Hand-over note: miniature hopping robot

I spent a day with a university group that studies how insect-sized robots cross rough ground. They need a tiny robot that hops, lands, gets up and hops again on the laboratory floor. They will build up to ten a year into experiments, so our volume is 10 a year. This is a premium product: mass and behaviour come well before cost.

What they ask for:

- Mass 1.0 g, without the supply wires.
- A full hop lifts the centre of mass by at least 250 mm. The bench must be able to set the height of each hop.
- A full hop also carries the robot at least 50 mm across the floor. Steering is not needed.
- It lands in any attitude on a hard, flat floor, and must get back on its feet without help.
- It survives a drop of 286 mm, the height of their test step.
- It lasts 1,000 hops.
- It stands inside a 70 mm cube, the inside of their carrying case, wires aside.

What it connects to: the bench gives 9 V and up to 0.6 A (5.4 W), in either direction, through two fine wires that trail from the robot. Control and switching stay on the bench. Nothing has to be carried for power or computing.

Environment: indoors, dry, at room temperature, handled by trained people with tweezers and a microscope.

Our side: a small prototype shop with a bench for fine assembly. We have the usual outside suppliers for machining, sheet cutting, printing, moulding, casting, wire work and electrical parts, and we can buy most stock materials in small lots.

The designer's answer:

**One gram, most of it motor**

A hop of 250 mm needs a take-off speed of √(2 × 9.81 × 0.25) = 2.2 m/s. The lightest motor I can buy with useful torque is a coreless one, 4 mm across and 12 mm long, at 0.81 g with its leads. The next common diameter, 6 mm, would weigh about 0.81 × (6/4)² = 1.8 g, so it is out.

With so much of the robot in the motor, the motor should be the thing that is thrown. It winds itself up a line that hangs from a mast, and at the end of the stroke it snatches the light frame off the floor. The other choice is a small geared motor that loads a spring behind a latch. That releases the same energy every time unless I add a mechanism to vary it, and the bench has to set each hop. A direct drive only needs a different current.

About 0.94 g rises with the motor, and I expect 1.15 g in all. The motor must therefore reach 2.2 × 1.15 / 0.94 = 2.7 m/s, which is 3.4 mJ, plus 0.4 mJ against gravity. Over a 40 mm stroke that is a mean pull of 0.10 N. A 20 mm stroke would need 0.18 N. A 50 mm stroke would lift the mast's tip from 61 to about 71 mm, outside the case. I take 40 mm.

**The winch**

The motor gives 0.48 mN m/A less 0.016 of friction, so 0.27 mN m at 0.6 A. On a winding radius of 0.95 mm that is 0.28 N stalled. The rotor's inertia takes about a third during a launch, and I estimate a mean of 0.14 N in the line. The last 8 mm of the stroke go to braking the rotor, so that gives 4.5 mJ over 32 mm, against the 3.8 mJ needed before any is spent on bending the hinges. One turn lifts 5.97 mm, so 2.8 m/s means 28,000 rpm. The winding then needs about 1.4 V of back voltage plus 0.6 × 7 = 4.2 V, well inside 9 V.

Winding on the bare 0.7 mm shaft would save two parts, but at a radius of 0.4 mm the rotor would have to turn at 67,000 rpm. Its coil alone holds 1.7 mJ at 28,000 rpm, and would hold nearly six times that. Hence two grooved barrels, 2 mm across.

The motor runs far above its continuous rating, but only for about 40 ms. That heats the coil by 0.6² × 7 × 0.04 / (0.175 × 0.385) = 1.5 K a hop.

A second line runs from the other barrel down to the foot, wound the opposite way. One pays out what the other winds in, so reversing the motor pulls it back down. Both are 0.1 mm polyethylene braid. They are knotted together through a hole in the disc between the barrels, so no pull peels a glue joint. Three thin discs close the lanes.

**Keeping an off-centre pull straight**

The launch line leaves the spool up to 8 mm in front of the centre, about 9 mm from the moving mass's centre. At 0.21 N that is a moment of 1.9 N mm.

The simplest guide would be eyes on the motor that slide on the mast rods. With eyes 4 mm apart, the moment loads each end with 0.21 × 9 / 4 = 0.47 N. At a friction coefficient of 0.2 that costs 0.19 N of the 0.21 N. So I use a Sarrus linkage: folding legs whose hinge axes run in two directions leave only a straight path, and nothing slides. Two 9 mm wide legs stand at the sides and a 4 mm one at the rear, which keeps the front free for the lines. Links of 21 mm reach 40 mm at 72° and would straighten only at 42 mm. The retraction line hangs straight from its knot at about 40.3 mm, which stops the lift first.

The hinges are film. A 0.3 mm steel pin across a wide leg would weigh 5 mg before any knuckle, and there would be six of them. PET film of 0.023 mm, the thinnest that our shop bonds, bends in 0.3 mm between the stiff edges. The strain is up to 0.0115 × 1.26 / 0.3 = 4.8%. That is past yield, so the film takes a slight set and its life needs a test.

The plates and links are phenolic laminate, 0.122 mm thick. Carbon laminate would be stiffer for its weight, but our laser shop does not cut it. The wide links take the 1.9 N mm, mostly in twist until they stand steep, so each gets a third skin over a slotted middle one. This turns its rims into closed boxes 0.43 mm thick. I still estimate that the motor pitches by 9 to 12° in the highest hop, even with the current brought up gradually.

**Mast, foot and cage**

The mast is two 0.4 mm pultruded carbon rods that lean together and are tied at the top, with the spool rising between them. The line always pulls the tip back toward the foot, so with firmly held ends the pair buckles at about 2 × π² × 130,000 × 0.00126 / 57² = 1.0 N. I count on 0.7 N, against 0.28 N stalled. Rods of 0.3 mm would bear a third of that, 0.22 N. The rods pass through the foot to the floor, so the launch pull does not bend it.

The spool's outer disc rises right between the rods, so it is only 2.8 mm across, like the one next to the motor. At 4 mm it would clear the rods by 0.5 mm at the top of a slow stroke, and in hops over about 200 mm I expect the motor to roll enough for it to brush one. The roll grows with the pull, and so roughly with the height: a hop of 280 mm takes about 0.5 × 280 / 200 = 0.7 mm. The smaller disc has 1.1 mm. The middle disc needs its 4 mm for the knot, but it runs 1.3 mm behind the rods. If they sway back that far in a hop over about 200 mm, it could brush one, so their sway has to be measured.

The foot is a laminate truss on two crossed carbon strips, 0.6 by 0.3 mm, which take the landings. A bar of the same strip lies under both and anchors the retraction line. Two pegs under the front corners lean the robot back by 4.9°. A 250 mm hop along that axis travels 4 × 250 × tan 4.9° = 86 mm.

For righting, the motor pulls itself down to the foot, so the weight sits at the bottom of a rounded cage. A closed dome of even 0.05 mm film would weigh over half a gram. Two crossed hoops of 0.25 mm carbon rod weigh 11 mg each. They are sprung from straight stock, at a strain of 0.125 / 22.5 = 0.6% at the crown.

**Building it flat**

At ten a year no mould or die pays. The linkage is cut by laser as whole layers, stacked on pins, pressed flat with sheet adhesive and then cut free. No link is ever handled alone, and every part in it has to be flat. The foot and discs are also laser-cut, with their accurate holes drilled in a jig. The barrels are turned. Rods and strips are snipped from stock.

The order is:

1. Bond the strips under the truss, and glue the linkage to its hub over two removable pins.
2. Build the spool on the motor, knot and wind the lines, and glue the motor to the top plate.
3. Set pegs and mast in the foot. Tie the retraction line taut at 39 mm of lift, wind down, and tie the launch line at the mast's tip.
4. Spring in the hoops, glue their ends and crossing, and solder the two 0.15 mm enamelled tether wires to the motor's leads.

A PTFE gauge holds the linkage open until the retraction line is tied. Nothing is made to be dismantled: a broken rod can be cut out and replaced, but a worn hinge ends the linkage.

**Against the brief**

- Mass 1.0 g: missed, at about 1.15 g. The softer laminate, with its third skin, and the strips under the foot are part of the price. Everything but the motor would have to shrink from 1.15 − 0.81 = 0.34 g to 0.19 g. Money alone would not do it: the linkage holds about 0.16 g of laminate, and carbon at half that weight would save only 0.08 of the 0.15 g. So I have to ask the group: can their experiments take a robot of 1.15 g?
- Hop of 250 mm: to be tested. I estimate about 280 mm, but the energy isn't shown to suffice. The winch has 0.7 mJ to spare, and bending 88 mm of film hinges takes up to ½ × 4,000 × 88 × 0.023³ / 12 × 1.26² / 0.3 = 0.9 mJ. I must rework the launch with that in it; if it falls short, the hinges need a wider gap.
- Height set from the bench: to be tested, through the current.
- Travel of 50 mm: to be tested. The lean gives 86 mm, but the motor's pitch will alter it.
- Getting up: to be tested. The folded knees reach 24 to 26.5 mm from the centre, outside the hoops, and can prop the robot. It needs the jolt of a fast retraction to roll over them. The mast's tip also stands proud of the hoops beside it.
- Drop of 286 mm: to be tested. I estimate 1,100 MPa in the foot's strips, of about 1,500. A fall on the hoops or the mast's tip is still to be worked out.
- 1,000 hops: to be tested, on the film.
- 70 mm cube: met, at 54 mm across the hoops and 61 mm high.
- Supply of 9 V and 0.6 A: met, with about 5.6 V needed at the motor at full speed.

One more weak spot remains. If the bench misses the braking, the rotor runs on against both lines. The mast then has to bow by some 6 mm and spring back. The spool's outer and middle discs are only 1.1 and 1.3 mm from the rods, so before release I have to test that they neither catch nor break.

The model that follows is still the 1.15 g robot, with nothing taken off it. I hold its release unless the group agrees to that mass.

design.py (build123d, millimetres) builds the pieces and their assembly, and ends with product, the parts list, where each made piece names the folder of its shop programs. Its other words: bodies: what moves as one, the first standing still; joins: how the copies of a body hold; joints: a tree, each at 0 in the pose drawn; flexible: thin and springy; stops: copies that meet at the end of a range; loops: pins that close a linkage; couples: gears, screws, belts and cables; cables: drawn only; order: each copy with the way it comes from, and how far; show: about six seconds of the product at work; in_place: wound, tied or threaded where it sits; limbs: a latch, tab or flap that bends as part of its piece; yearly: how many are made in a year; spec: the ratings, loads, sizes and flows of such a product; drives: what moves each axis.

FILE: design.py
"""One-gram hopping robot: a motor winds itself up a line, guided by a Sarrus linkage, inside a roll cage."""

from math import asin, atan2, cos, degrees, hypot, pi, radians, sin, sqrt, tan

from build123d import *


# Laminate: two hinge sheets of five layers each, bonded to each other at the knees
CARBON = 0.122
FILM = 0.023
ADHESIVE = 0.013  # each glue line
SHEET = FILM + 2 * (ADHESIVE + CARBON)
# The wide links take the line's off-centre pull in twist, and the shop's laminate is softer than carbon: so each sheet has a doubler, a third
# skin over its plate and wide links. The skin under it is slotted, which makes each rim a closed box
OUTSIDE = SHEET / 2 + ADHESIVE + CARBON  # from a sheet's film to the face of its doubler

# Sarrus linkage
STROKE = 40
LINK = 21  # hinge to hinge
ANGLE = 49  # of each link against the foot
WIDE, NARROW = 9, 4  # widths of the side legs and the rear leg; also the plates' length and width
WIDE_RIM, NARROW_RIM, END_RIM = 1.2, 0.8, 1.2
CORE_WALL, CORE_CORNER = 0.2, 0.5  # of the boxes: beside a slot, and from its end to the window's corner
TAB = 0.7  # knee tabs
SETBACK = 0.3  # of a hinge from the sides of the next leg
TEETH = 5  # teeth and notches along a hinge
TOOTH_GAP, NOTCH_GAP = 0.15, 0.3  # from the hinge line to a tooth's tip and to a notch's floor; the film bends between the tips of the teeth
PLATE_WINDOW_L, PLATE_WINDOW_W = 6.8, 2  # in the skins only: the film runs through unbroken, so no glue gets between the plates
PAD_L, PAD_W = 8.2, 2.6  # the doubler over that window, from the plate's front edge; it ends 0.7 or more from every hinge
PIN_D, PIN_X = 0.5, 2.9  # two PTFE-coated pins of the jig set the lower pad on the foot's hub, and come out again

# Foot: a thin truss on two crossed spars of carbon, which take the landings and the pull of the lines
FOOT_T = CARBON
SPAR_W, SPAR_T = 0.6, 0.3
SPAR_L = 50.3  # between the ends of a hoop
SHIM_L = 1.2  # offcuts of the strip pack the lower spar, which passes under the upper one
LAND_L = 2  # of the truss on a spar, where braces meet
SQUARE = 32
EDGE_W, BRACE_W, SPINE_W = 0.2, 0.15, 0.3  # widths
HUB = PAD_W  # square, under the bottom plate's pad
ASIDE = 0.9  # along y: mast rods and pegs pass beside the spars, whose fibres stay whole
ANCHOR, ANCHOR_BAR_L = 5, 11  # the retraction line is tied round this bar, which pulls up under both spars; it lies plumb under the line's last turn
FOOT_FILLET = 0.1
PAD_RIM = 0.35  # round a hole
HOLE_PLAY = 0.05  # of a rod or pin in its drilled hole
HOOP_HOLE = 0.4  # the smallest drill; a hoop's own spring holds it against the outer side
GLUE_PLAY = 0.05  # of a rod in its glue bead

# Tilt pegs: the robot leans back about 5 degrees, on the pegs, the mast's ends and the rear ends of the hoops
PEG_D, PEG_BELOW, PEG_ABOVE = 0.5, 4.5, 0.9
PEG_X, PEG_Y = -SQUARE / 2, SQUARE / 2 - ASIDE  # in the front corners of the square

# Mast: its rods stand on the floor, so that the launch pull passes the foot by; the spool rises between them
MAST_D, MAST_H = 0.4, 57
MAST_X, MAST_Y = -SQUARE / 4, SQUARE / 4 + ASIDE  # its rods stand where the braces cross the front arms
MAST_TOP_Y = 0.75  # of each rod's end, beside the launch line's knot

# Cage: each hoop springs to a five-centred arch
HOOP_D, HOOP_SPAN = 0.25, 51
HOOP_LEAN = 10  # outward at the foot
HOOP_SIDE_R, HOOP_SHOULDER_R, HOOP_SHOULDER = 87, 37, 32
HOOP_ABOVE, HOOP_BELOW = 1, 1.6  # straight ends; the hoops spring past each other at the crown, and are drawn a rod apart all along

# Glue beads and knots. A bead is cast on its rod in a setting block: its flat underside is the shoulder that gives the rod its depth and lean
HOOP_BEAD_D, PEG_BEAD_D, MAST_BEAD_D, ANCHOR_BEAD_D = 1.1, 1.2, 1.8, 1
HOOP_BEAD_H, MAST_BEAD_H, PEG_BEAD_H = 1.3, 0.9, 0.7
DROP_D, DROP_H, HOOP_DROP_D, HOOP_DROP_H = 1, 0.6, 0.8, 1.1  # under the foot, round each rod and against the spar
TIP_D, TIP_L, TIP_ABOVE, TIP_CAP_D, TIP_CAP_L = 1.1, 5, 0.2, 0.8, 2
CROWN_D, CROWN_L, CROWN_RUN_D, CROWN_TAIL_D, CROWN_TAIL = 1.2, 3, 0.6, 1.1, 2
BED_L, BED_W, BED_T = 4.6, 1.6, 0.03  # a gel under the motor, between the pad's holes and 2 mm from the rear hinge

# Coreless motor, along z with its front face at 0
MOTOR_D, MOTOR_L = 4, 12
SHAFT_D, SHAFT_OUT = 0.7, 4
CAP_FLANGE, CAN_EDGE, SHAFT_CHAMFER = 0.4, 0.3, 0.1
CAN_WALL, COLLAR_D, COLLAR_L = 0.25, 1.9, 0.9
TUBE_D, TUBE_BORE, TUBE_L = 1.4, 1.15, 9.2
BUSH_L, BUSH_PLAY = 0.9, 0.03
MAGNET_D, MAGNET_L = 2.5, 7.8
COIL_D, COIL_BORE, COIL_L = 3.3, 2.7, 9
WASHER_D, WASHER_T, END_PLAY = 1.3, 0.15, 0.05
HUB_T, STEM_D, STEM_L = 0.5, 1, 1.3
SEGMENTS, SEGMENT_T, SEGMENT_GAP, RISER_W = 3, 0.06, 0.1, 0.3
CAP_PLUG, CAP_RECESS_D, CAP_RECESS = 0.7, 1.5, 0.4
TERMINAL_D, TERMINAL_Y, TERMINAL_OUT = 0.35, 1.1, 0.4
BRUSH_T, BRUSH_W, BRUSH_L, BRUSH_PRESS, FINGERS, FINGER_SLIT = 0.04, 0.55, 1.4, 0.02, 3, 0.05

# Spool and lines
SEPARATOR_D, SEPARATOR_T = 4, 0.2  # it runs 1.3 behind the mast rods; if they swayed back beside it, its rim would pass them by 0.5 in a slow stroke, but could brush one in a hop over about 200
SPOOL_PRESS, SPOOL_CHAMFER = 0.01, 0.05  # of the flanges and the separator on the shaft, and the lead-in of each bore
BARREL_PLAY = 0.02  # the barrels slide on and are bonded to the shaft with epoxy, which carries the torque
BARREL_D, LANE = 2, 1.6
GROOVE_PITCH, GROOVE_DEPTH, GROOVE_FLOOR, GROOVE_ANGLE = 0.2, 0.125, 0.03, 60  # it keeps the line in one layer, though it comes in 15 degrees aslant
FLANGE_D, FLANGE_GAP = 2.8, 0.1  # one closes the inner lane and runs clear of the can; one closes the outer lane and passes the mast rods by 1.1 at the top of the stroke
TIE_D, TIE_R, KNOT_D, KNOT_PROUD = 0.4, 1.3, 0.8, 0.08  # the two lines are knotted together in a hole of the separator, so that no pull peels glue
LINE_D = 0.1
WRAPS = 7  # turns of both lines together; each lane has eight
PAID_OUT = 39  # of the stroke: here the retraction line leaves the barrel, and a quarter turn on it hangs straight from its knot and stops the lift

# Leads and tether: points from the middle of the motor's end cap
LEAD_D, SOLDER_D = 0.7, 1
TETHER_D = 0.15  # light and limp enough to be carried through a jump
RED_LEAD = [(2.5, TERMINAL_Y, 0), (5.5, -0.5, -2), (8.5, -1.2, 2.5), (8.5, -1.2, 6.5)]
BLUE_LEAD = [(2.5, -TERMINAL_Y, 0), (6, 1, 1.5), (10.5, 1.2, 1.5), (10.5, 1.2, 5)]
RED_TETHER = [(9, -1.2, 9.5), (11, -1.2, 13), (14, -1.2, 16), (18, -1.2, 18), (23, -1.2, 19), (28, -1.2, 22), (33, -1.2, 25.5), (37, -1.2, 28), (41, -1.2, 26)]
BLUE_TETHER = [(13.5, 1.2, 8), (15, 1.2, 13), (18, 1.2, 19), (22, 1.2, 25), (26, 1.2, 28.5), (31, 1.2, 31), (36, 1.2, 31.5), (41, 1.2, 30.5)]

# Places that follow from the sizes
FOOT_Z = PEG_BELOW
FOOT_TOP = FOOT_Z + FOOT_T
FOOT_MID = FOOT_Z + FOOT_T / 2
UPPER_SPAR_Z, LOWER_SPAR_Z, ANCHOR_Z = (FOOT_Z + SPAR_T / 2 - level * (SPAR_T + ADHESIVE) for level in (1, 2, 3))  # their middles
NODE, CORNER = SQUARE / 4 * sqrt(2), SQUARE / 2 * sqrt(2)  # along a spar
SHIMS = [side * at for side in (-1, 1) for at in ((SPAR_W + SHIM_L) / 2 + GLUE_PLAY, NODE, CORNER, (SPAR_L - SHIM_L) / 2)]
BESIDE = ASIDE / sqrt(2) - SPAR_W / 2  # from a mast rod or peg to the spar's edge
SIDE_HINGE, REAR_HINGE = NARROW / 2 + SETBACK, WIDE / 2 + SETBACK
LEGS = {"near": (-90, SIDE_HINGE, WIDE), "far": (90, SIDE_HINGE, WIDE), "rear": (0, REAR_HINGE, NARROW)}  # heading, hinge, width
PINS = [(-PIN_X, 0), (PIN_X, 0)]
RISE, REACH = LINK * sin(radians(ANGLE)), LINK * cos(radians(ANGLE))
BEND_R = TOOTH_GAP / tan(radians(ANGLE / 2))  # middle of the film
LIFT = 2 * RISE
LOWER_Z = FOOT_TOP + ADHESIVE + OUTSIDE
UPPER_Z = LOWER_Z + LIFT + SHEET + ADHESIVE
SHAFT_Z = UPPER_Z + OUTSIDE + BED_T + MOTOR_D / 2
MOTOR_X = -WIDE / 2  # flush with the top plate's front edge; the launch line's last turn then lies under the mast's tip
CAP_X = MOTOR_X + MOTOR_L + CAP_FLANGE
DISC_BORE, BARREL_BORE = SHAFT_D - SPOOL_PRESS, SHAFT_D + BARREL_PLAY
WIND_R = (BARREL_D - LINE_D) / 2  # in its groove a line lies flush with the crests
LIFT_PER_TURN = 2 * pi * WIND_R
# Both lines run along the lift and lie in like grooves, so that one pays out just what the other winds in
RETRACT_TURNS = (PAID_OUT - LIFT) / LIFT_PER_TURN
LAUNCH_TURNS = WRAPS - RETRACT_TURNS
RETRACT_LANE = FLANGE_GAP + CARBON  # where each lane begins, from the motor's front
LAUNCH_LANE = RETRACT_LANE + LANE + SEPARATOR_T
GROOVE_START = GROOVE_PITCH / 2  # from either end of a barrel, on its +x side
PEG_L = PEG_BELOW + FOOT_T + PEG_ABOVE
HUB_Z = -TUBE_L - END_PLAY - WASHER_T  # front of the commutator hub
BRUSH_Z = -MOTOR_L + CAP_PLUG + END_PLAY  # rear edge of the brushes

HOOP_TURNED = HOOP_LEAN + HOOP_SHOULDER
HOOP_START = HOOP_SPAN / 2 + HOOP_ABOVE * sin(radians(HOOP_LEAN))
HOOP_CROWN_R = (HOOP_START - HOOP_SHOULDER_R * (cos(radians(HOOP_LEAN)) - cos(radians(HOOP_TURNED)))) / cos(radians(HOOP_TURNED))
HOOP_ARCS = [(HOOP_SIDE_R, 2 * HOOP_LEAN), (HOOP_SHOULDER_R, HOOP_SHOULDER), (HOOP_CROWN_R, 2 * (90 - HOOP_TURNED)), (HOOP_SHOULDER_R, HOOP_SHOULDER), (HOOP_SIDE_R, 2 * HOOP_LEAN)]
HOOP_H = HOOP_ABOVE * cos(radians(HOOP_LEAN)) + (2 * HOOP_SIDE_R - HOOP_SHOULDER_R) * sin(radians(HOOP_LEAN)) + (HOOP_SHOULDER_R - HOOP_CROWN_R) * sin(radians(HOOP_TURNED)) + HOOP_CROWN_R
HOOP_HEADING = Vector(sin(radians(HOOP_LEAN)), cos(radians(HOOP_LEAN)), 0)
HOOP_END = Vector(HOOP_SPAN / 2, 0, 0) - HOOP_HEADING * HOOP_BELOW
HEEL = PEG_X + PEG_D / 2  # the rear edge of the pegs
LEAN = degrees(atan2(FOOT_MID - HOOP_D / 2 + HOOP_END.Y, HOOP_END.X / sqrt(2) - HEEL))

MAST_RUN = MAST_Y - MAST_TOP_Y
MAST_LEAN = degrees(atan2(MAST_RUN, MAST_H))
MAST_BELOW = (FOOT_MID - (MAST_X - HEEL) * tan(radians(LEAN))) / cos(radians(MAST_LEAN)) - MAST_D / 2 * hypot(tan(radians(LEAN)), tan(radians(MAST_LEAN)))  # down to the floor
MAST_L = hypot(MAST_RUN, MAST_H) + MAST_BELOW
HOOP_L = 2 * (HOOP_BELOW + HOOP_ABOVE) + sum(radius * radians(angle) for radius, angle in HOOP_ARCS)

FROM_BASE = (Align.CENTER, Align.CENTER, Align.MIN)
FROM_TOP = (Align.CENTER, Align.CENTER, Align.MAX)
FROM_LEFT = (Align.MIN, Align.CENTER)


# Foot, mast and cage

def make_foot():
    """A flat truss: an outer and an inner square, a diamond of braces, a hub on its spine, and lands where the spars are bonded under it."""
    with BuildPart() as foot:
        with BuildSketch(mode=Mode.PRIVATE) as frame:
            Rectangle(SQUARE + EDGE_W, SQUARE + EDGE_W)
            with PolarLocations(0, 4, 45):
                Rectangle(HOOP_SPAN / 2, SPAR_W, align=FROM_LEFT)
        with BuildSketch(mode=Mode.PRIVATE) as windows:
            grow = 2 * FOOT_FILLET
            Rectangle(SQUARE - EDGE_W - grow, SQUARE - EDGE_W - grow)
            for side, turn in ((SQUARE / sqrt(2), 45), (SQUARE / 2, 0)):
                with PolarLocations(side / 2, 4, turn):
                    Rectangle(BRACE_W + grow, side, mode=Mode.SUBTRACT)
            for at in (NODE, CORNER):
                with PolarLocations(at, 4, 45):
                    Rectangle(LAND_L + grow, SPAR_W + grow, mode=Mode.SUBTRACT)
            Rectangle(HUB + grow, HUB + grow, mode=Mode.SUBTRACT)
            with Locations((MAST_X, 0)):
                Rectangle(PIN_X - MAST_X, SPINE_W + grow, align=FROM_LEFT, mode=Mode.SUBTRACT)
            for spots, hole in foot_holes():
                with Locations(*spots):
                    Circle(hole / 2 + PAD_RIM + FOOT_FILLET, mode=Mode.SUBTRACT)
            offset(amount=FOOT_FILLET)  # rounds the windows' corners
        with BuildSketch():
            add(frame.sketch)
            add(windows.sketch, mode=Mode.SUBTRACT)
            for spots, hole in foot_holes():
                with Locations(*spots):
                    Circle(hole / 2 + PAD_RIM)
        extrude(amount=FOOT_T)
        for spots, hole in foot_holes():
            with Locations(*spots):
                Hole(hole / 2)
    return foot.part


def foot_holes():
    """Where the hoops, the mast, the pegs and the pins pass through the foot, and the drill for each."""
    corner = HOOP_SPAN / 2 / sqrt(2)
    return [([(x, y) for x in (-corner, corner) for y in (-corner, corner)], HOOP_HOLE),
            ([(MAST_X, -MAST_Y), (MAST_X, MAST_Y)], MAST_D + HOLE_PLAY),
            ([(PEG_X, -PEG_Y), (PEG_X, PEG_Y)], PEG_D + HOLE_PLAY),
            (PINS, PIN_D + HOLE_PLAY)]


def strip(length):
    with BuildPart() as stock:
        Box(length, SPAR_W, SPAR_T)
    return stock.part


def make_foot_spar():
    return strip(SPAR_L)


def make_spar_shim():
    return strip(SHIM_L)


def make_anchor_bar():
    return strip(ANCHOR_BAR_L)


def make_tilt_peg():
    with BuildPart() as peg:
        Cylinder(PEG_D / 2, PEG_L, align=FROM_BASE)
    return peg.part


def make_mast_rod():
    with BuildPart() as rod:
        Cylinder(MAST_D / 2, MAST_L, align=FROM_BASE)
    return rod.part


def make_hoop():
    """A straight rod as it stands, sprung between two corners of the foot; it is strained by 0.6% at the crown."""
    with BuildPart() as hoop:
        with BuildLine() as arch:
            run = Line(HOOP_END, HOOP_END + HOOP_HEADING * (HOOP_BELOW + HOOP_ABOVE))
            for radius, angle in HOOP_ARCS:
                run = JernArc(run @ 1, run % 1, radius, angle)
            Line(run @ 1, run @ 1 + (run % 1) * (HOOP_BELOW + HOOP_ABOVE))
        with BuildSketch(Plane(HOOP_END, z_dir=HOOP_HEADING)):
            Circle(HOOP_D / 2)
        sweep(path=arch.line)
    return hoop.part


# Sarrus linkage: a hinge line lies along y, and a link runs from it toward +x

def castellate(width, edge, way, odd):
    """The teeth of one side of a hinge at x = edge, on a plate that lies toward way: the odd or the even ones."""
    pitch = width / TEETH
    with Locations(*[(edge + way * (TOOTH_GAP + NOTCH_GAP) / 2, (k + 0.5) * pitch - width / 2) for k in range(0 if odd else 1, TEETH, 2)]):
        return Rectangle(NOTCH_GAP - TOOTH_GAP, pitch, mode=Mode.PRIVATE)


def link_frame(width, rim):
    with BuildPart() as frame:
        with BuildSketch():
            with Locations((LINK / 2, 0)):
                Rectangle(LINK - 2 * NOTCH_GAP, width)
                Rectangle(LINK - 2 * END_RIM, width - 2 * rim, mode=Mode.SUBTRACT)
            add(castellate(width, 0, 1, odd=True))
            add(castellate(width, LINK, -1, odd=False))
        extrude(amount=CARBON)
    return frame.part


def knee_tab(width):
    with BuildPart() as tab:
        with BuildSketch():
            with Locations(((NOTCH_GAP + TAB) / 2, 0)):
                Rectangle(TAB - NOTCH_GAP, width)
            add(castellate(width, 0, 1, odd=True))
        extrude(amount=CARBON)
    return tab.part


def make_hinge_film():
    """The one film of a sheet, which runs through the plate, the hinges, the windows and the knee tabs."""
    with BuildPart() as film:
        for turn, hinge, width in LEGS.values():
            with BuildSketch(Plane.XZ.rotated((0, 0, turn))):
                with BuildLine():
                    FilletPolyline((0, 0), (hinge, 0), (hinge + REACH, RISE), (hinge + REACH + TAB, RISE), radius=BEND_R)
                trace(line_width=FILM)
            extrude(amount=width / 2, both=True)
    return film.part


def make_plate_skin():
    with BuildPart() as skin:
        with BuildSketch():
            with Locations((-WIDE / 2, 0)):
                Rectangle(WIDE / 2 + REAR_HINGE - NOTCH_GAP, 2 * (SIDE_HINGE - NOTCH_GAP), align=FROM_LEFT)
            Rectangle(PLATE_WINDOW_L, PLATE_WINDOW_W, mode=Mode.SUBTRACT)
            for turn, hinge, width in LEGS.values():
                add(castellate(width, hinge, -1, odd=False), rotation=turn)
        extrude(amount=CARBON)
    return skin.part


def make_plate_pad():
    """It carries the bond to the foot or the motor, and stands that bond off from the hinges and the rear link."""
    with BuildPart() as pad:
        with BuildSketch():
            with Locations((-WIDE / 2, 0)):
                Rectangle(PAD_L, PAD_W, align=FROM_LEFT)
        extrude(amount=CARBON)
        with Locations(*PINS):
            Hole((PIN_D + HOLE_PLAY) / 2)
    return pad.part


def make_wide_link_frame():
    return link_frame(WIDE, WIDE_RIM)


def make_link_core():
    """A wide link's middle skin. The film on one side and the doubler on the other close its slots."""
    end_w = END_RIM - NOTCH_GAP
    with BuildPart() as core:
        add(link_frame(WIDE, WIDE_RIM))
        with BuildSketch(), Locations((LINK / 2, 0)):
            with GridLocations(0, WIDE - WIDE_RIM, 1, 2):
                SlotOverall(LINK - 2 * (END_RIM + CORE_CORNER), WIDE_RIM - 2 * CORE_WALL)
            with GridLocations(LINK - 2 * NOTCH_GAP - end_w, 0, 2, 1):
                SlotOverall(WIDE - 2 * (WIDE_RIM + CORE_CORNER), end_w - 2 * CORE_WALL, rotation=90)
        extrude(amount=CARBON, mode=Mode.SUBTRACT)
    return core.part


def make_narrow_link_frame():
    return link_frame(NARROW, NARROW_RIM)


def make_wide_knee_tab():
    return knee_tab(WIDE)


def make_narrow_knee_tab():
    return knee_tab(NARROW)


# Spool

def bored(diameter, length, bore):
    """A round of the spool, with its bore for the shaft and a lead-in toward the motor."""
    with BuildPart() as blank:
        Cylinder(diameter / 2, length, align=FROM_BASE)
        Hole(bore / 2)
        chamfer(blank.edges().filter_by(GeomType.CIRCLE).group_by(Axis.Z)[0].sort_by(SortBy.RADIUS)[0], SPOOL_CHAMFER)
    return blank.part


def make_spool_flange():
    return bored(FLANGE_D, CARBON, DISC_BORE)


def make_separator():
    with BuildPart() as disc:
        add(bored(SEPARATOR_D, SEPARATOR_T, DISC_BORE))
        with Locations((TIE_R, 0)):
            Hole(TIE_D / 2)
    return disc.part


def make_spool_barrel():
    """A sleeve with a right-handed V groove from end to end."""
    root, reach = BARREL_D / 2 - GROOVE_DEPTH, 1.1 * GROOVE_DEPTH
    floor, mouth = GROOVE_FLOOR / 2, GROOVE_FLOOR / 2 + reach * tan(radians(GROOVE_ANGLE / 2))
    with BuildPart(mode=Mode.PRIVATE) as groove:
        with BuildLine() as turn:
            Helix(GROOVE_PITCH, GROOVE_PITCH, root)
        with BuildSketch(Plane.XZ):
            Polygon((root, -floor), (root + reach, -mouth), (root + reach, mouth), (root, floor), align=None)
        sweep(path=turn.line, is_frenet=True)
    with BuildPart() as barrel:
        add(bored(BARREL_D, LANE, BARREL_BORE))
        for lead in range(-1, round(LANE / GROOVE_PITCH)):
            with Locations((0, 0, GROOVE_START + lead * GROOVE_PITCH)):
                add(groove.part, mode=Mode.SUBTRACT)
    return barrel.part


def winding(turns):
    """The part of a line that lies in a barrel's groove, from its knotted end on +x."""
    with BuildPart() as line:
        with BuildLine() as coil:
            turn = Helix(GROOVE_PITCH, turns * GROOVE_PITCH, WIND_R, center=(0, 0, GROOVE_START))
        with BuildSketch(Plane(turn @ 0, z_dir=turn % 0)):
            Circle(LINE_D / 2)
        sweep(path=coil.line, is_frenet=True)
    return line.part


def make_launch_winding():
    return winding(LAUNCH_TURNS)


def make_retraction_winding():
    return winding(RETRACT_TURNS)


# The bought motor

def sleeve(outside, bore, length):
    with BuildPart() as ring:
        with BuildSketch():
            Circle(outside / 2)
            Circle(bore / 2, mode=Mode.SUBTRACT)
        extrude(amount=length)
    return ring.part


def make_motor_can():
    with BuildPart() as can:
        Cylinder(MOTOR_D / 2, MOTOR_L, align=FROM_TOP)
        fillet(can.edges().group_by(Axis.Z)[-1], CAN_EDGE)
        with Locations((0, 0, -CAN_WALL)):
            Cylinder(MOTOR_D / 2 - CAN_WALL, MOTOR_L, align=FROM_TOP, mode=Mode.SUBTRACT)
        Cylinder(COLLAR_D / 2, COLLAR_L, align=FROM_TOP)
        Hole(TUBE_D / 2)
    return can.part


def make_motor_bearing_tube():
    return sleeve(TUBE_D, TUBE_BORE, TUBE_L)


def make_motor_bush():
    return sleeve(TUBE_BORE, SHAFT_D + BUSH_PLAY, BUSH_L)


def make_motor_magnet():
    return sleeve(MAGNET_D, TUBE_D, MAGNET_L)


def make_motor_coil():
    return sleeve(COIL_D, COIL_BORE, COIL_L)


def make_motor_thrust_washer():
    return sleeve(WASHER_D, SHAFT_D, WASHER_T)


def make_motor_shaft():
    with BuildPart() as shaft:
        with Locations((0, 0, SHAFT_OUT)):
            Cylinder(SHAFT_D / 2, SHAFT_OUT + MOTOR_L - CAP_PLUG + CAP_RECESS - END_PLAY, align=FROM_TOP)
        chamfer(shaft.edges().filter_by(GeomType.CIRCLE), SHAFT_CHAMFER)
    return shaft.part


def make_motor_hub():
    with BuildPart() as hub:
        Cylinder(COIL_BORE / 2, HUB_T, align=FROM_TOP)
        Cylinder(STEM_D / 2, HUB_T + STEM_L, align=FROM_TOP)
        Hole(SHAFT_D / 2)
    return hub.part


def make_motor_commutator():
    """Shells on the hub's stem, each with a riser out to a tap of the coil."""
    with BuildPart() as segments:
        with BuildSketch():
            Circle(STEM_D / 2 + SEGMENT_T)
            Circle(STEM_D / 2, mode=Mode.SUBTRACT)
            with PolarLocations(STEM_D / 2, SEGMENTS, 180 / SEGMENTS):
                Rectangle(STEM_D / 2, SEGMENT_GAP, mode=Mode.SUBTRACT)
        extrude(amount=-STEM_L)
        with PolarLocations(STEM_D / 2, SEGMENTS):
            Box((COIL_D - STEM_D) / 2 - SEGMENT_T, RISER_W, SEGMENT_T, align=(Align.MIN, Align.CENTER, Align.MAX))
    return segments.part


def make_motor_end_cap():
    with BuildPart() as cap:
        Cylinder(MOTOR_D / 2, CAP_FLANGE, align=FROM_TOP)
        fillet(cap.edges().group_by(Axis.Z)[0], CAP_FLANGE / 4)
        Cylinder(MOTOR_D / 2 - CAN_WALL, CAP_PLUG, align=FROM_BASE)
        with Locations((0, 0, CAP_PLUG)):
            Hole(CAP_RECESS_D / 2, CAP_RECESS)
        with Locations((0, -TERMINAL_Y), (0, TERMINAL_Y)):
            Hole(TERMINAL_D / 2)
    return cap.part


def make_motor_brush():
    """A terminal pin with a three-fingered leaf that presses on the commutator."""
    slant = degrees(atan2(touch := STEM_D / 2 + SEGMENT_T + BRUSH_T / 2 - BRUSH_PRESS, sqrt(TERMINAL_Y**2 - touch**2)))
    with BuildPart() as brush:
        with Locations(Rot(0, 0, slant - 90)):
            Box(BRUSH_L, BRUSH_T, BRUSH_W, align=(Align.MIN, Align.CENTER, Align.MIN))
            with Locations(*[(TERMINAL_D, 0, k * BRUSH_W / FINGERS) for k in range(1, FINGERS)]):
                Box(BRUSH_L, 2 * BRUSH_T, FINGER_SLIT, align=(Align.MIN, Align.CENTER, Align.CENTER), mode=Mode.SUBTRACT)
        with Locations((0, 0, BRUSH_W)):
            Cylinder(TERMINAL_D / 2, BRUSH_W + END_PLAY + CAP_PLUG + CAP_FLANGE + TERMINAL_OUT, align=FROM_TOP)
    return brush.part


def lead(side, points):
    """An insulated lead from a terminal to its solder joint; the origin lies in the middle of the end cap."""
    start = Vector(TERMINAL_OUT, side * TERMINAL_Y, 0)
    with BuildPart() as wire:
        with BuildLine() as way:
            Bezier(start, *points)
        with BuildSketch(Plane.YZ.offset(start.X)):
            with Locations((start.Y, 0)):
                Circle(LEAD_D / 2)
        sweep(path=way.line)
    return wire.part


def make_motor_red_lead():
    return lead(1, RED_LEAD)


def make_motor_blue_lead():
    return lead(-1, BLUE_LEAD)


# Glue and solder, as they set

def bead(diameter, height, rod, lean, spar=0, toward=()):
    """A drop on the foot that climbs a rod leaning toward +x; the origin lies in the middle of the foot's sheet. A spar may end it, so far off toward these headings."""
    with BuildPart() as drop:
        with BuildSketch(Plane.XZ.rotated((0, lean, 0))):
            with BuildLine():
                bore, hem, neck = (rod + GLUE_PLAY) / 2, (diameter / 2, -FOOT_T / 2), (0.8 * rod, FOOT_T / 2 + height)
                Polyline(hem, (bore, hem[1]), (bore, neck[1]), neck)
                Bezier(hem, (diameter / 2 + rod / 2, height / 2), (diameter / 3, 3 * height / 4), neck)
            make_face()
        revolve(axis=Axis((0, 0, 0), Vector(0, 0, 1).rotate(Axis.Y, lean)))
        split(bisect_by=Plane.XY.offset(FOOT_T / 2))
        for turn in toward:
            split(bisect_by=Plane.YZ.rotated((0, 0, turn)).offset(spar), keep=Keep.BOTTOM)
    return drop.part


def make_hoop_bead():
    return bead(HOOP_BEAD_D, HOOP_BEAD_H, HOOP_D, HOOP_LEAN)


def make_mast_bead():
    return bead(MAST_BEAD_D, MAST_BEAD_H, MAST_D, MAST_LEAN)


def make_peg_bead():
    return bead(PEG_BEAD_D, PEG_BEAD_H, PEG_D, 0)


def make_mast_drop():
    return bead(DROP_D, DROP_H, MAST_D, MAST_LEAN, BESIDE, (135, -135))


def make_peg_drop():
    return bead(DROP_D, DROP_H, PEG_D, 0, BESIDE, (135, -135))


def make_hoop_drop():
    return bead(HOOP_DROP_D, HOOP_DROP_H, HOOP_D, HOOP_LEAN, (HOOP_SPAN - SPAR_L) / 2, (0,))


def make_anchor_bead():
    """The retraction line's hitch round the anchor bar, soaked in glue."""
    with BuildPart() as drop:
        Sphere(ANCHOR_BEAD_D / 2)
        Box(SPAR_W + 2 * ADHESIVE, ANCHOR_BEAD_D, SPAR_T + 2 * ADHESIVE, mode=Mode.SUBTRACT)
    return drop.part


def make_spool_knot():
    """The knot between the two lines, which swells on both sides of its hole and is soaked in glue."""
    with BuildPart() as knot:
        Cylinder(TIE_D / 2 - ADHESIVE, SEPARATOR_T)
        with Locations(*[Rot(turn, 0, 0) * Pos(0, 0, SEPARATOR_T / 2) for turn in (0, 180)]):
            Cone(KNOT_D / 2, LINE_D, KNOT_PROUD, align=FROM_BASE)
        with Locations((-TIE_R, 0)):
            Hole(BARREL_D / 2 + ADHESIVE)
    return knot.part


def make_mast_tip():
    """The launch line's knot, soaked in glue, which ties the two mast rods together."""
    with BuildPart() as knot:
        with BuildSketch(Plane.XZ):
            with BuildLine():
                Spline((0, TIP_ABOVE), (TIP_D / 2, -TIP_D / 2), (TIP_D / 2.5, -TIP_L / 2), (LINE_D * 2, TIP_ABOVE - TIP_L), tangents=((1, 0), (-0.2, -1)))
                Polyline((LINE_D * 2, TIP_ABOVE - TIP_L), (0, TIP_ABOVE - TIP_L), (0, TIP_ABOVE))
            make_face()
        revolve(axis=Axis.Z)
        for side in (-1, 1):
            with Locations(Pos(0, side * MAST_TOP_Y, 0) * Rot(side * MAST_LEAN, 0, 0)):
                Sphere(TIP_CAP_D / 2)
                Cone(0.8 * MAST_D, TIP_CAP_D / 2, TIP_CAP_L, align=FROM_TOP)
                Cylinder((MAST_D + GLUE_PLAY) / 2, 2 * TIP_L, align=FROM_TOP, mode=Mode.SUBTRACT)
    return knot.part


def make_crown_knot():
    """A glued tie round the crossing of the hoops: the glue runs along the upper hoop, and the tail hangs down."""
    with BuildPart() as knot:
        with BuildSketch(Plane.YZ):
            with Locations((0, HOOP_D / 2)):
                SlotOverall(CROWN_L, CROWN_RUN_D)
            split(bisect_by=Plane.XZ.offset(-HOOP_D / 2), keep=Keep.BOTTOM)
        revolve(axis=Axis((0, 0, HOOP_D / 2), (0, 1, 0)))
        Sphere(CROWN_D / 2)
        with Locations(*[(0, 0, -k * CROWN_TAIL / 2) for k in (1, 2)]):
            Sphere(CROWN_TAIL_D / 2)
        for turn, z in ((0, -HOOP_D / 2), (90, HOOP_D / 2)):
            with Locations(Pos(0, 0, z - HOOP_CROWN_R) * Rot(0, 0, turn)):
                Torus(HOOP_CROWN_R, (HOOP_D + GLUE_PLAY) / 2, rotation=(90, 0, 0), mode=Mode.SUBTRACT)
    return knot.part


def make_motor_bed():
    """The fillet of glue between the can and the top plate's pad."""
    with BuildPart() as bed:
        with BuildSketch(Plane.YZ):
            Rectangle(BED_W, MOTOR_D / 2, align=(Align.CENTER, Align.MIN))
            with Locations((0, BED_T + MOTOR_D / 2)):
                Circle(MOTOR_D / 2, mode=Mode.SUBTRACT)
        extrude(amount=BED_L / 2, both=True)
    return bed.part


def make_solder_joint():
    """A drop on the end of a lead, which stands in it from below."""
    with BuildPart() as joint:
        with Locations((0, 0, SOLDER_D / 4)):
            Sphere(SOLDER_D / 2)
        Cylinder((LEAD_D + GLUE_PLAY) / 2, SOLDER_D, align=FROM_TOP, mode=Mode.SUBTRACT)
    return joint.part


# Places, as the robot stands

STANCE = Pos(HEEL, 0, 0) * Rot(0, LEAN, 0) * Pos(-HEEL, 0, 0)
LOWER, UPPER = Pos(0, 0, LOWER_Z), Pos(0, 0, UPPER_Z) * Rot(180, 0, 0)  # the two sheets; z points into the linkage
SHEETS = (LOWER, UPPER)
LINK_PLACE, KNEE_PLACE = Rot(0, -ANGLE, 0), Pos(REACH, 0, RISE)
DOUBLER, OUTER, INNER = Pos(0, 0, -OUTSIDE), Pos(0, 0, -SHEET / 2), Pos(0, 0, SHEET / 2 - CARBON)
SKINS = (OUTER, INNER)
UPPER_SPAR, LOWER_SPAR = (STANCE * Rot(0, 0, turn) for turn in (45, -45))
MAST_FEET = [STANCE * Pos(MAST_X, side * MAST_Y, FOOT_MID) * Rot(0, 0, side * -90) for side in (-1, 1)]  # x points the way that the rod leans
PEG_FEET = [STANCE * Pos(PEG_X, side * PEG_Y, FOOT_MID) for side in (-1, 1)]
HOOP_FEET = [STANCE * Rot(0, 0, turn) * Pos(HOOP_SPAN / 2, 0, FOOT_MID) for turn in (-45, 135, 45, -135)]
UNDER = Rot(0, 180, 0)
MOTOR = STANCE * Pos(MOTOR_X, 0, SHAFT_Z) * Rot(0, -90, 0)
SPOOL = MOTOR * Rot(0, 0, -90 - 360 * LAUNCH_TURNS)  # x points to the lines' knot
CAP = Vector(CAP_X, 0, SHAFT_Z)


def roots(*legs):
    """The plate hinges of these legs, the lower and the upper one of each."""
    return [STANCE * Rot(0, 0, LEGS[leg][0]) * sheet * Pos(LEGS[leg][1], 0, 0) for leg in legs for sheet in SHEETS]

if __name__ == "__main__":
    wide, narrow = roots("near", "far"), roots("rear")
    plate_skin, film, hoop, mast_rod, tilt_peg, spool_flange = make_plate_skin(), make_hinge_film(), make_hoop(), make_mast_rod(), make_tilt_peg(), make_spool_flange()
    wide_frame, wide_tab, narrow_frame, narrow_tab = make_wide_link_frame(), make_wide_knee_tab(), make_narrow_link_frame(), make_narrow_knee_tab()
    bush, brush, solder_joint = make_motor_bush(), make_motor_brush(), make_solder_joint()
    hoop_bead, mast_bead, peg_bead, mast_drop, peg_drop = make_hoop_bead(), make_mast_bead(), make_peg_bead(), make_mast_drop(), make_peg_drop()
    spar, shim, plate_pad, link_core, barrel, hoop_drop = make_foot_spar(), make_spar_shim(), make_plate_pad(), make_link_core(), make_spool_barrel(), make_hoop_drop()
    assembly = Compound(children=[
        STANCE * Pos(0, 0, FOOT_Z) * make_foot(),  # Foot-1
        *[place * Pos(0, 0, z) * spar for place, z in ((UPPER_SPAR, UPPER_SPAR_Z), (LOWER_SPAR, LOWER_SPAR_Z))],  # Foot spar
        *[LOWER_SPAR * Pos(at, 0, UPPER_SPAR_Z) * shim for at in SHIMS],  # Spar shim
        UPPER_SPAR * Pos(-ANCHOR * sqrt(2), 0, LOWER_SPAR_Z) * shim,  # Spar shim-9
        STANCE * Pos(-ANCHOR, 0, ANCHOR_Z) * Rot(0, 0, 90) * make_anchor_bar(),  # Anchor bar-1
        *[STANCE * sheet * film for sheet in SHEETS],  # Hinge film
        *[STANCE * sheet * skin * plate_skin for sheet in SHEETS for skin in SKINS],  # Plate skin
        *[STANCE * sheet * DOUBLER * plate_pad for sheet in SHEETS],  # Plate pad
        *[root * LINK_PLACE * skin * wide_frame for root in wide for skin in (DOUBLER, INNER)],  # Wide link frame
        *[root * LINK_PLACE * OUTER * link_core for root in wide],  # Link core
        *[root * KNEE_PLACE * skin * wide_tab for root in wide for skin in SKINS],  # Wide knee tab
        *[root * LINK_PLACE * skin * narrow_frame for root in narrow for skin in SKINS],  # Narrow link frame
        *[root * KNEE_PLACE * skin * narrow_tab for root in narrow for skin in SKINS],  # Narrow knee tab
        STANCE * Pos(0, 0, UPPER_Z + OUTSIDE) * make_motor_bed(),  # Motor bed-1
        MOTOR * make_motor_can(),  # Motor can-1
        MOTOR * Pos(0, 0, -TUBE_L) * make_motor_bearing_tube(),  # Motor bearing tube-1
        *[MOTOR * Pos(0, 0, z) * bush for z in (-BUSH_L, -TUBE_L)],  # Motor bush
        MOTOR * Pos(0, 0, -TUBE_L) * make_motor_magnet(),  # Motor magnet-1
        MOTOR * Pos(0, 0, -MOTOR_L) * make_motor_end_cap(),  # Motor end cap-1
        *[MOTOR * Rot(0, 0, turn) * Pos(0, TERMINAL_Y, BRUSH_Z) * brush for turn in (0, 180)],  # Motor brush
        STANCE * Pos(CAP) * make_motor_red_lead(),  # Motor red lead-1
        STANCE * Pos(CAP) * make_motor_blue_lead(),  # Motor blue lead-1
        MOTOR * make_motor_shaft(),  # Motor shaft-1
        MOTOR * Pos(0, 0, HUB_Z) * make_motor_thrust_washer(),  # Motor thrust washer-1
        MOTOR * Pos(0, 0, HUB_Z) * make_motor_hub(),  # Motor hub-1
        MOTOR * Pos(0, 0, HUB_Z - HUB_T) * make_motor_coil(),  # Motor coil-1
        MOTOR * Pos(0, 0, HUB_Z - HUB_T) * make_motor_commutator(),  # Motor commutator-1
        *[SPOOL * Pos(0, 0, z) * spool_flange for z in (FLANGE_GAP, LAUNCH_LANE + LANE)],  # Spool flange
        *[SPOOL * Pos(0, 0, lane) * barrel for lane in (RETRACT_LANE, LAUNCH_LANE)],  # Spool barrel
        SPOOL * Pos(0, 0, RETRACT_LANE + LANE) * make_separator(),  # Separator-1
        SPOOL * Pos(TIE_R, 0, LAUNCH_LANE - SEPARATOR_T / 2) * make_spool_knot(),  # Spool knot-1
        SPOOL * Pos(0, 0, LAUNCH_LANE) * make_launch_winding(),  # Launch winding-1
        SPOOL * Pos(0, 0, RETRACT_LANE + LANE) * Rot(180, 0, 0) * make_retraction_winding(),  # Retraction winding-1
        *[STANCE * Pos(CAP + points[-1]) * solder_joint for points in (RED_LEAD, BLUE_LEAD)],  # Solder joint
        *[place * Rot(0, MAST_LEAN, 0) * Pos(0, 0, -MAST_BELOW) * mast_rod for place in MAST_FEET],  # Mast rod
        *[place * mast_bead for place in MAST_FEET],  # Mast bead
        *[place * UNDER * mast_drop for place in MAST_FEET],  # Mast drop
        STANCE * Pos(MAST_X, 0, FOOT_MID + MAST_H) * make_mast_tip(),  # Mast tip-1
        STANCE * Pos(-ANCHOR, -WIND_R, ANCHOR_Z) * make_anchor_bead(),  # Anchor bead-1
        *[STANCE * Pos(0, 0, FOOT_MID + side * HOOP_D / 2) * Rot(0, 0, side * 45) * Rot(90, 0, 0) * hoop for side in (-1, 1)],  # Hoop
        *[place * hoop_bead for place in HOOP_FEET],  # Hoop bead
        *[place * UNDER * hoop_drop for place in HOOP_FEET],  # Hoop drop
        STANCE * Pos(0, 0, FOOT_MID + HOOP_H) * Rot(0, 0, -45) * make_crown_knot(),  # Crown knot-1
        *[place * Pos(0, 0, -FOOT_MID) * tilt_peg for place in PEG_FEET],  # Tilt peg
        *[place * peg_bead for place in PEG_FEET],  # Peg bead
        *[place * UNDER * peg_drop for place in PEG_FEET],  # Peg drop
    ])


# The product

def point(*place):
    return list((STANCE * Pos(*place)).position)


def heading(*way):
    return list(Vector(*way).normalized().rotate(Axis.Y, LEAN))


UP, DOWN, FRONT, REAR = heading(0, 0, 1), heading(0, 0, -1), heading(-1, 0, 0), heading(1, 0, 0)
CLEAR_OF = 10  # travel that takes a layer clear of the stack
FOLDED, OPEN = -LIFT, STROKE - LIFT
OPEN_ANGLE = degrees(asin(STROKE / 2 / LINK))
KNEE_GIVE = 0.5  # degrees; the two films of a knee lie a sheet apart and count as one hinge between them
HINGE_RANGE = [-ANGLE - KNEE_GIVE, OPEN_ANGLE - ANGLE + KNEE_GIVE]
KNEE_HINGE = KNEE_PLACE * Pos(-(SHEET + ADHESIVE) / 2 * tan(radians(ANGLE / 2)), 0, (SHEET + ADHESIVE) / 2)
# The motor gives 0.48 mN m/A, less 0.016 mN m of friction; the rotor's inertia takes a third of that in a launch
RATED_PULL, LAUNCH_PULL, PEAK_PULL = 0.04, 0.21, 0.28  # newtons in a line: for good at 0.12 A, at the end of a launch, and stalled at the current limit
MAST_LOAD, STOP_PULL = 0.7, 2  # newtons: what the mast bears straight, and the most that it lets the lines pull as it bows at the top stop
SUPPLY_VOLTS, CURRENT_LIMIT = 9, 0.6
TOP_SPEED = 2800  # mm a second: 28000 rpm at 6 V, for a jump of about 0.28 m
SPOOL_RATIO = 360 / LIFT_PER_TURN  # degrees of the shaft for a millimetre of lift


def copies(piece, *numbers):
    return [f"{piece}-{n}" for n in numbers]


def put(copy, way, travel=CLEAR_OF):
    return {"put": [copy], "from": list(way), "travel": travel}


def made(name, material, finish, **more):
    return {name: {"folder": name.lower().replace(" ", "_"), "material": material, "finish": finish, **more}}


def carbon(name, stock, area, length, **more):
    """Stock rod or strip, snipped to length; it weighs 1.55 mg a cubic millimetre."""
    return {name: {"bought": f"pultruded carbon-fibre {stock}, length {length:.1f}", "material": "carbon fibre", "finish": BLACK, "grams": round(1.55e-3 * area * length, 4), **more}}


def carbon_rod(name, diameter, length, **more):
    return carbon(name, f"rod {diameter:g}", pi / 4 * diameter**2, length, **more)


def carbon_strip(name, length):
    return carbon(name, f"strip {SPAR_W:g} x {SPAR_T:g}", SPAR_W * SPAR_T, length)


def string(knot, shaft):
    """The free run of a line, from its knot on the frame to where it meets its barrel."""
    way = (shaft - knot).normalized()
    return {"d": LINE_D, "finish": WHITE, "through": [[body, point(p), heading(way)] for body, p in (("frame", knot), ("carriage", shaft - way * WIND_R), ("rotor", shaft))]}


def tether(lead_points, points, start):
    """An enamelled wire from a lead's solder joint toward the bench; this end of it rides with the motor."""
    way = [CAP + p for p in (lead_points[-1], *points)]
    headings = [Vector(start), *(b - a for a, b in zip(way, way[2:])), way[-1] - way[-2]]
    return {"d": TETHER_D, "finish": "copper", "through": [["carriage", point(p), heading(h)] for p, h in zip(way, headings)]}


def linkage():
    """Bonds, hinges and lay-up of the two sheets."""
    joins, limbs, loops, layup = [], [], [], []
    for s, way in enumerate((UP, DOWN)):
        film, pad, skins = f"Hinge film-{s + 1}", f"Plate pad-{s + 1}", copies("Plate skin", 2 * s + 1, 2 * s + 2)
        joins += [[skin, film, "glue"] for skin in skins] + [[pad, skins[0], "glue"]]
        layup.append([{"put": [film]}, put(skins[0], -Vector(way)), put(skins[1], way), put(pad, -Vector(way))])
    for leg, kind, before in (("near", "Wide", 0), ("far", "Wide", 4), ("rear", "Narrow", 0)):
        turn, hinge, width = LEGS[leg]
        frames, tabs = (copies(f"{kind} {piece}", *range(before + 1, before + 5)) for piece in ("link frame", "knee tab"))
        links = [f"{leg} lower link", f"{leg} upper link"]
        for s, root in enumerate(roots(leg)):
            film, (outer, inner) = f"Hinge film-{s + 1}", (2 * s, 2 * s + 1)
            outside = [*(copies("Link core", before // 2 + s + 1) if width == WIDE else []), frames[outer]]  # from the film outward
            level, slant = Plane(root).z_dir, Plane(root * LINK_PLACE).z_dir
            corners = [Vector(corner).rotate(Axis.Z, -turn if s else turn) for corner in ((hinge, -width / 2 - FILM, -TAB), (hinge + LINK, width / 2 + FILM, LINK))]
            limbs.append({"name": links[s], "of": film, "box": [[pick(ends) for ends in zip(*corners)] for pick in (min, max)],
                          "at": list(root.position), "axis": list(-Plane(root).y_dir), "range": HINGE_RANGE,
                          "with": [*outside, frames[inner], *([] if s else tabs)]})  # the bonded tabs ride with the lower link
            joins += [[frames[inner], film, "glue"], *([skin, under, "glue"] for skin, under in zip(outside, [film, *outside]))]
            layup[s] += [*(put(skin, -slant) for skin in outside), put(tabs[outer], -level), put(frames[inner], slant), put(tabs[inner], level)]
        # A knee from below: two tabs on the lower film, the middle adhesive, and two tabs with the upper film bonded between them
        joins += [[tabs[0], "Hinge film-1", "glue"], [tabs[1], "Hinge film-1", "glue"], [tabs[1], tabs[3], "glue"], [tabs[3], tabs[2], "glue"]]
        low = roots(leg)[0]
        loops.append({"between": links, "at": list((low * KNEE_HINGE).position), "axis": list(Plane(low).y_dir)})  # a film hinge with no pin
    return joins, limbs, loops, layup


def seated(name, rod, beads, way, travel):
    """A rod gets its beads in the setting block, and then goes into the foot until they seat."""
    return [{"group": name, "steps": [{"put": [rod]}, {"put": beads, "in_place": "poured"}]}, put(f"@{name}", way, travel)]


LEG_JOINS, LEG_LIMBS, LEG_LOOPS, LAYUP = linkage()

LAMINATE = "phenolic laminate"
FOIL = "PET"
BLACK, GREY, AMBER, WHITE = "#1c1c1e plastic", "#404046 plastic", "#e6b812 plastic", "#e4eaec plastic"
MOTOR_NAME = "coreless DC motor 4 x 12, shaft 0.7, 7 ohm, 3.7 V, 70000 rpm"  # overdriven in short pulses
MOTOR_PARTS = {
    "Motor can": ("steel, nickel plated", "nickel", 0.3), "Motor bearing tube": ("brass", "brass", 0.038), "Motor bush": ("sintered bronze", "bronze", 0.004),
    "Motor magnet": ("neodymium", "nickel", 0.195), "Motor end cap": ("PA6", WHITE, 0.013), "Motor brush": ("phosphor bronze", "bronze", 0.002),
    "Motor shaft": ("stainless steel", "steel", 0.047), "Motor thrust washer": ("PTFE", WHITE, 0.0003), "Motor hub": ("PBT", BLACK, 0.004),
    "Motor coil": ("enamelled copper", "copper", 0.175), "Motor commutator": ("copper", "copper", 0.003),
    "Motor red lead": ("copper wire in PVC", "#e0203c plastic", 0.013), "Motor blue lead": ("copper wire in PVC", "#0a84c4 plastic", 0.013)}
STATOR = ["Motor can-1", "Motor bearing tube-1", "Motor magnet-1", "Motor end cap-1", *copies("Motor bush", 1, 2), *copies("Motor brush", 1, 2), "Motor red lead-1", "Motor blue lead-1"]
ROTOR = ["Motor shaft-1", "Motor thrust washer-1", "Motor hub-1", "Motor coil-1", "Motor commutator-1"]
SPOOL_PARTS = ["Spool flange-1", "Spool barrel-1", "Separator-1", "Spool barrel-2", "Spool flange-2"]  # from the motor outward
GLUE = {"Motor bed": 0.0007, "Hoop bead": 0.0009, "Mast bead": 0.0017, "Peg bead": 0.0006, "Mast drop": 0.0003, "Peg drop": 0.0003, "Hoop drop": 0.0004,
        "Anchor bead": 0.0004, "Spool knot": 0.0001, "Mast tip": 0.0049, "Crown knot": 0.0027}  # grams of one
LAUNCH_OFF = Vector(MOTOR_X - LAUNCH_LANE - GROOVE_START - LAUNCH_TURNS * GROOVE_PITCH, -WIND_R, SHAFT_Z)  # where each line leaves its barrel
RETRACT_OFF = Vector(MOTOR_X - RETRACT_LANE - LANE + GROOVE_START + RETRACT_TURNS * GROOVE_PITCH, -WIND_R, SHAFT_Z)

product = {
    "name": "One-gram hopping robot",
    "yearly": 10,
    "pieces": {
        **made("Foot", LAMINATE, BLACK), **made("Separator", LAMINATE, BLACK), **made("Spool barrel", LAMINATE, GREY), **made("Spool flange", LAMINATE, BLACK),
        **made("Hinge film", FOIL, AMBER, flexible=True), **made("Plate skin", LAMINATE, GREY), **made("Plate pad", LAMINATE, GREY),
        **made("Wide link frame", LAMINATE, GREY), **made("Narrow link frame", LAMINATE, GREY), **made("Link core", LAMINATE, GREY),
        **made("Wide knee tab", LAMINATE, GREY), **made("Narrow knee tab", LAMINATE, GREY),
        **carbon_strip("Foot spar", SPAR_L), **carbon_strip("Spar shim", SHIM_L), **carbon_strip("Anchor bar", ANCHOR_BAR_L),
        **carbon_rod("Mast rod", MAST_D, MAST_L), **carbon_rod("Tilt peg", PEG_D, PEG_L), **carbon_rod("Hoop", HOOP_D, HOOP_L, flexible=True),
        **{name: {"bought": MOTOR_NAME, "material": material, "finish": finish, "grams": grams} for name, (material, finish, grams) in MOTOR_PARTS.items()},
        **{name: {"bought": f"cyanoacrylate adhesive resin, gel, a drop for the {name.lower()}", "material": "resin", "finish": WHITE, "grams": grams} for name, grams in GLUE.items()},
        "Launch winding": {"bought": "launch line: polyethylene fishing line 0.1, 3 kg test", "material": "braided line", "finish": WHITE, "grams": 0.0003, "flexible": True},
        "Retraction winding": {"bought": "retraction line: polyethylene fishing line 0.1, 3 kg test", "material": "braided line", "finish": WHITE, "grams": 0.0001, "flexible": True},
        "Solder joint": {"bought": "solder SAC305", "material": "tin", "finish": "tin", "grams": 0.0033},
    },
    "bodies": {
        "frame": ["Foot-1"],
        "carriage": [*copies("Plate skin", 3, 4), "Plate pad-2", "Hinge film-2", "Motor bed-1", *STATOR, *copies("Solder joint", 1, 2)],
        "rotor": [*ROTOR, *SPOOL_PARTS, "Spool knot-1", "Launch winding-1", "Retraction winding-1"],
    },
    "joins": [
        *LEG_JOINS,
        ["Foot spar-1", "Foot-1", "glue"], ["Anchor bar-1", "Foot spar-2", "glue"],
        *[[f"Spar shim-{n}", held, "glue"] for n in range(1, 9) for held in ("Foot-1", "Foot spar-2")],
        *[["Spar shim-9", held, "glue"] for held in ("Foot spar-1", "Anchor bar-1")],
        ["Plate pad-1", "Foot-1", "glue"], ["Motor bed-1", "Plate pad-2", "glue"], ["Motor can-1", "Motor bed-1", "glue"],
        *[[disc, "Motor shaft-1", "press"] for disc in (*copies("Spool flange", 1, 2), "Separator-1")],
        *[[barrel, "Motor shaft-1", "glue"] for barrel in copies("Spool barrel", 1, 2)],  # epoxy, on the degreased shaft
        *[[part, behind, "glue"] for behind, part in zip(SPOOL_PARTS, SPOOL_PARTS[1:])],
        ["Spool knot-1", "Separator-1", "glue"],
        ["Retraction winding-1", "Spool barrel-1", "glue"], ["Launch winding-1", "Spool barrel-2", "glue"],  # at the knot only
        *[[f"Mast {glue}-{n}", held, "glue"] for glue in ("bead", "drop") for n in (1, 2) for held in ("Foot-1", f"Mast rod-{n}")],
        *[[f"Peg {glue}-{n}", held, "glue"] for glue in ("bead", "drop") for n in (1, 2) for held in ("Foot-1", f"Tilt peg-{n}")],
        *[[f"Hoop {glue}-{n}", held, "glue"] for glue in ("bead", "drop") for n in (1, 2, 3, 4) for held in ("Foot-1", f"Hoop-{(n + 1) // 2}")],
        *[["Mast tip-1", rod, "glue"] for rod in copies("Mast rod", 1, 2)],
        *[["Crown knot-1", hoop, "glue"] for hoop in copies("Hoop", 1, 2)],
        ["Anchor bead-1", "Anchor bar-1", "glue"],
        ["Solder joint-1", "Motor red lead-1", "solder"], ["Solder joint-2", "Motor blue lead-1", "solder"],
    ],
    "joints": [  # there is no rail: the lift is the straight path that the three legs leave free
        {"name": "lift", "type": "slide", "on": "frame", "moves": "carriage", "at": point(0, 0, UPPER_Z), "axis": UP, "range": [FOLDED, OPEN]},
        {"name": "spool", "type": "hinge", "on": "carriage", "moves": "rotor", "at": point(MOTOR_X, 0, SHAFT_Z), "axis": REAR, "range": [FOLDED * SPOOL_RATIO, OPEN * SPOOL_RATIO]},
    ],
    "limbs": LEG_LIMBS,
    # At the bottom the upper links and plate lie flat on the lower ones. At the top the retraction line hangs straight from its knot, at 40.3
    # and 1.7 before the knees would straighten. The rotor then runs on against both lines, and the mast bows and springs back:
    # it is the buffer, and takes a launch that nothing brakes. That stop is a cable and is not listed
    "stops": [{"joint": "lift", "at": FOLDED - ADHESIVE, "between": ["Wide link frame-4", "Wide link frame-2"]}],
    "loops": LEG_LOOPS,
    # The spool drives the lift: the launch line hauls up and the retraction line down
    "couples": [{"follows": "spool", "drive": "lift", "ratio": SPOOL_RATIO, "cable": True}],
    "drives": [{"joint": "lift", "by": ["Motor can-1", "Motor shaft-1"], "rated": RATED_PULL, "peak": PEAK_PULL, "speed": TOP_SPEED}],
    # Supply: one rail of 9 V from the bench, limited to 0.6 A either way, through a stop switch and a pulse timeout
    # Motor: an H-bridge on the bench reverses it, and a shunt, low-pass filter and PI loop hold the current that sets the height
    # The bench homes on the folded stack at 0.2 m/s, and counts the commutator's ripple at the shunt, 1 mm a pulse
    # For the highest jump the current comes up to 0.27 A in 12 ms, and then rises with the count, as the opening linkage stiffens, to 0.6 A at 32 mm.
    # Reversed, it stops the rotor by 39.5 mm, while the retraction line draws the frame up after the motor. A retraction is braked in the same way
    # The folded knees stand outside the cage and can prop it; the jolt of a fast retraction rolls the robot over them
    # The current runs through one tether wire, the red lead, a brush, the 7 ohm coil, the other brush, the blue lead and the other wire
    # No brake, encoder, sensor or board rides on the robot; unpowered, the weight and the flat films keep it folded
    # In order: launch line, retraction line and the two tether wires, which run on to the bench but end here
    "cables": [
        string(Vector(MAST_X, 0, FOOT_MID + MAST_H + TIP_ABOVE - TIP_L), LAUNCH_OFF),
        string(Vector(-ANCHOR, -WIND_R, ANCHOR_Z + ANCHOR_BEAD_D / 2), RETRACT_OFF),
        tether(RED_LEAD, RED_TETHER, (0, 0, 1)),
        tether(BLUE_LEAD, BLUE_TETHER, (1, 0, 0)),
    ],
    "order": [
        # The truss lies face down on the jig's pins; pins in its corner holes bound each spar's ends, and sheet adhesive bonds the strips
        {"group": "foot", "steps": [{"put": ["Foot-1"]}, put("Foot spar-1", DOWN), {"put": copies("Spar shim", *range(1, 9)), "from": DOWN, "travel": CLEAR_OF},
                                    put("Foot spar-2", DOWN), put("Spar shim-9", DOWN), put("Anchor bar-1", DOWN)]},
        {"put": ["@foot"]},
        # The six layers of laminate and the two films are stacked whole on pins, pressed flat with their adhesive and then cut
        # free as one linkage; no link or tab is handled alone. The steps name its pieces in the open pose
        {"group": "lower sheet", "steps": LAYUP[0]},
        {"group": "upper sheet", "steps": LAYUP[1]},
        {"group": "linkage", "steps": [{"put": ["@lower sheet"]}, put("@upper sheet", UP)]},
        # From here until the retraction line is tied, a PTFE gauge between the plates holds the linkage open, so that no link lies near a bond
        put("@linkage", UP),  # over the two pins, onto a dry patch of sheet adhesive cut to the hub; a heated block under the hub cures it
        # The motor stands on its end cap, on an anvil slotted for the leads. The first flange is pressed down to a slotted shim, and keeps the epoxy from the bush
        # Each barrel is wetted in its bore and slides on by hand; its groove's start is lined up with the knot's hole before the epoxy sets
        {"group": "winch", "steps": [{"put": STATOR + ROTOR}, *(put(part, FRONT) for part in SPOOL_PARTS), {"put": ["Spool knot-1"], "in_place": "poured"},
                                     {"put": ["Retraction winding-1"], "in_place": "wound"}, {"put": ["Launch winding-1"], "in_place": "wound"}]},
        {"put": ["Motor bed-1"], "in_place": "poured"},
        put("@winch", UP),  # a V in the gauge's fork centres the can, flush with the plate's front
        *[step for n in (1, 2) for step in seated(f"peg {n}", f"Tilt peg-{n}", [f"Peg bead-{n}"], UP, CLEAR_OF)],
        *[step for n, place in enumerate(MAST_FEET, 1) for step in seated(f"mast leg {n}", f"Mast rod-{n}", [f"Mast bead-{n}"], Plane(place * Rot(0, MAST_LEAN, 0)).z_dir, MAST_L)],
        {"put": [*copies("Peg drop", 1, 2), *copies("Mast drop", 1, 2)], "in_place": "poured"},
        {"put": ["Anchor bead-1"], "in_place": "poured"},  # the retraction line is tied taut, with the gauge at 39 mm and the spool's knot level with the shaft
        {"put": ["Mast tip-1"], "in_place": "poured"},  # the gauge comes out, the linkage is wound down, and the launch line is tied with 0.3 of slack
        *[step for n in (1, 2) for step in seated(f"hoop {n}", f"Hoop-{n}", copies("Hoop bead", 2 * n - 1, 2 * n), UP, HOOP_H + CLEAR_OF)],
        {"put": ["Crown knot-1", *copies("Hoop drop", 1, 2, 3, 4)], "in_place": "poured"},
        {"put": copies("Solder joint", 1, 2), "from": UP, "travel": CLEAR_OF},  # melted on with an iron
    ],
    "show": [
        {"move": {"lift": FOLDED}, "seconds": 1.2}, {"move": {"lift": FOLDED}, "seconds": 0.4},
        {"move": {"lift": OPEN}, "seconds": 0.5}, {"move": {"lift": OPEN}, "seconds": 0.7},
        {"move": {"lift": FOLDED}, "seconds": 0.8}, {"move": {"lift": FOLDED}, "seconds": 0.4},
        {"move": {"lift": OPEN}, "seconds": 0.5}, {"move": {"lift": OPEN}, "seconds": 0.7},
        {"move": {"lift": 0}, "seconds": 0.8},
    ],
    "spec": {"grams": 1.0, "volts": SUPPLY_VOLTS, "watts": SUPPLY_VOLTS * CURRENT_LIMIT, "drop_mm": 286,
             "loads": [{"on": "Mast tip-1", "newtons": MAST_LOAD, "way": DOWN}, {"on": "Anchor bead-1", "newtons": STOP_PULL, "way": UP}],
             "work": [{"drive": "spool", "by": "motor", "out": "lift", "travel": STROKE, "newtons": LAUNCH_PULL, "rated": PEAK_PULL * WIND_R}]},
}
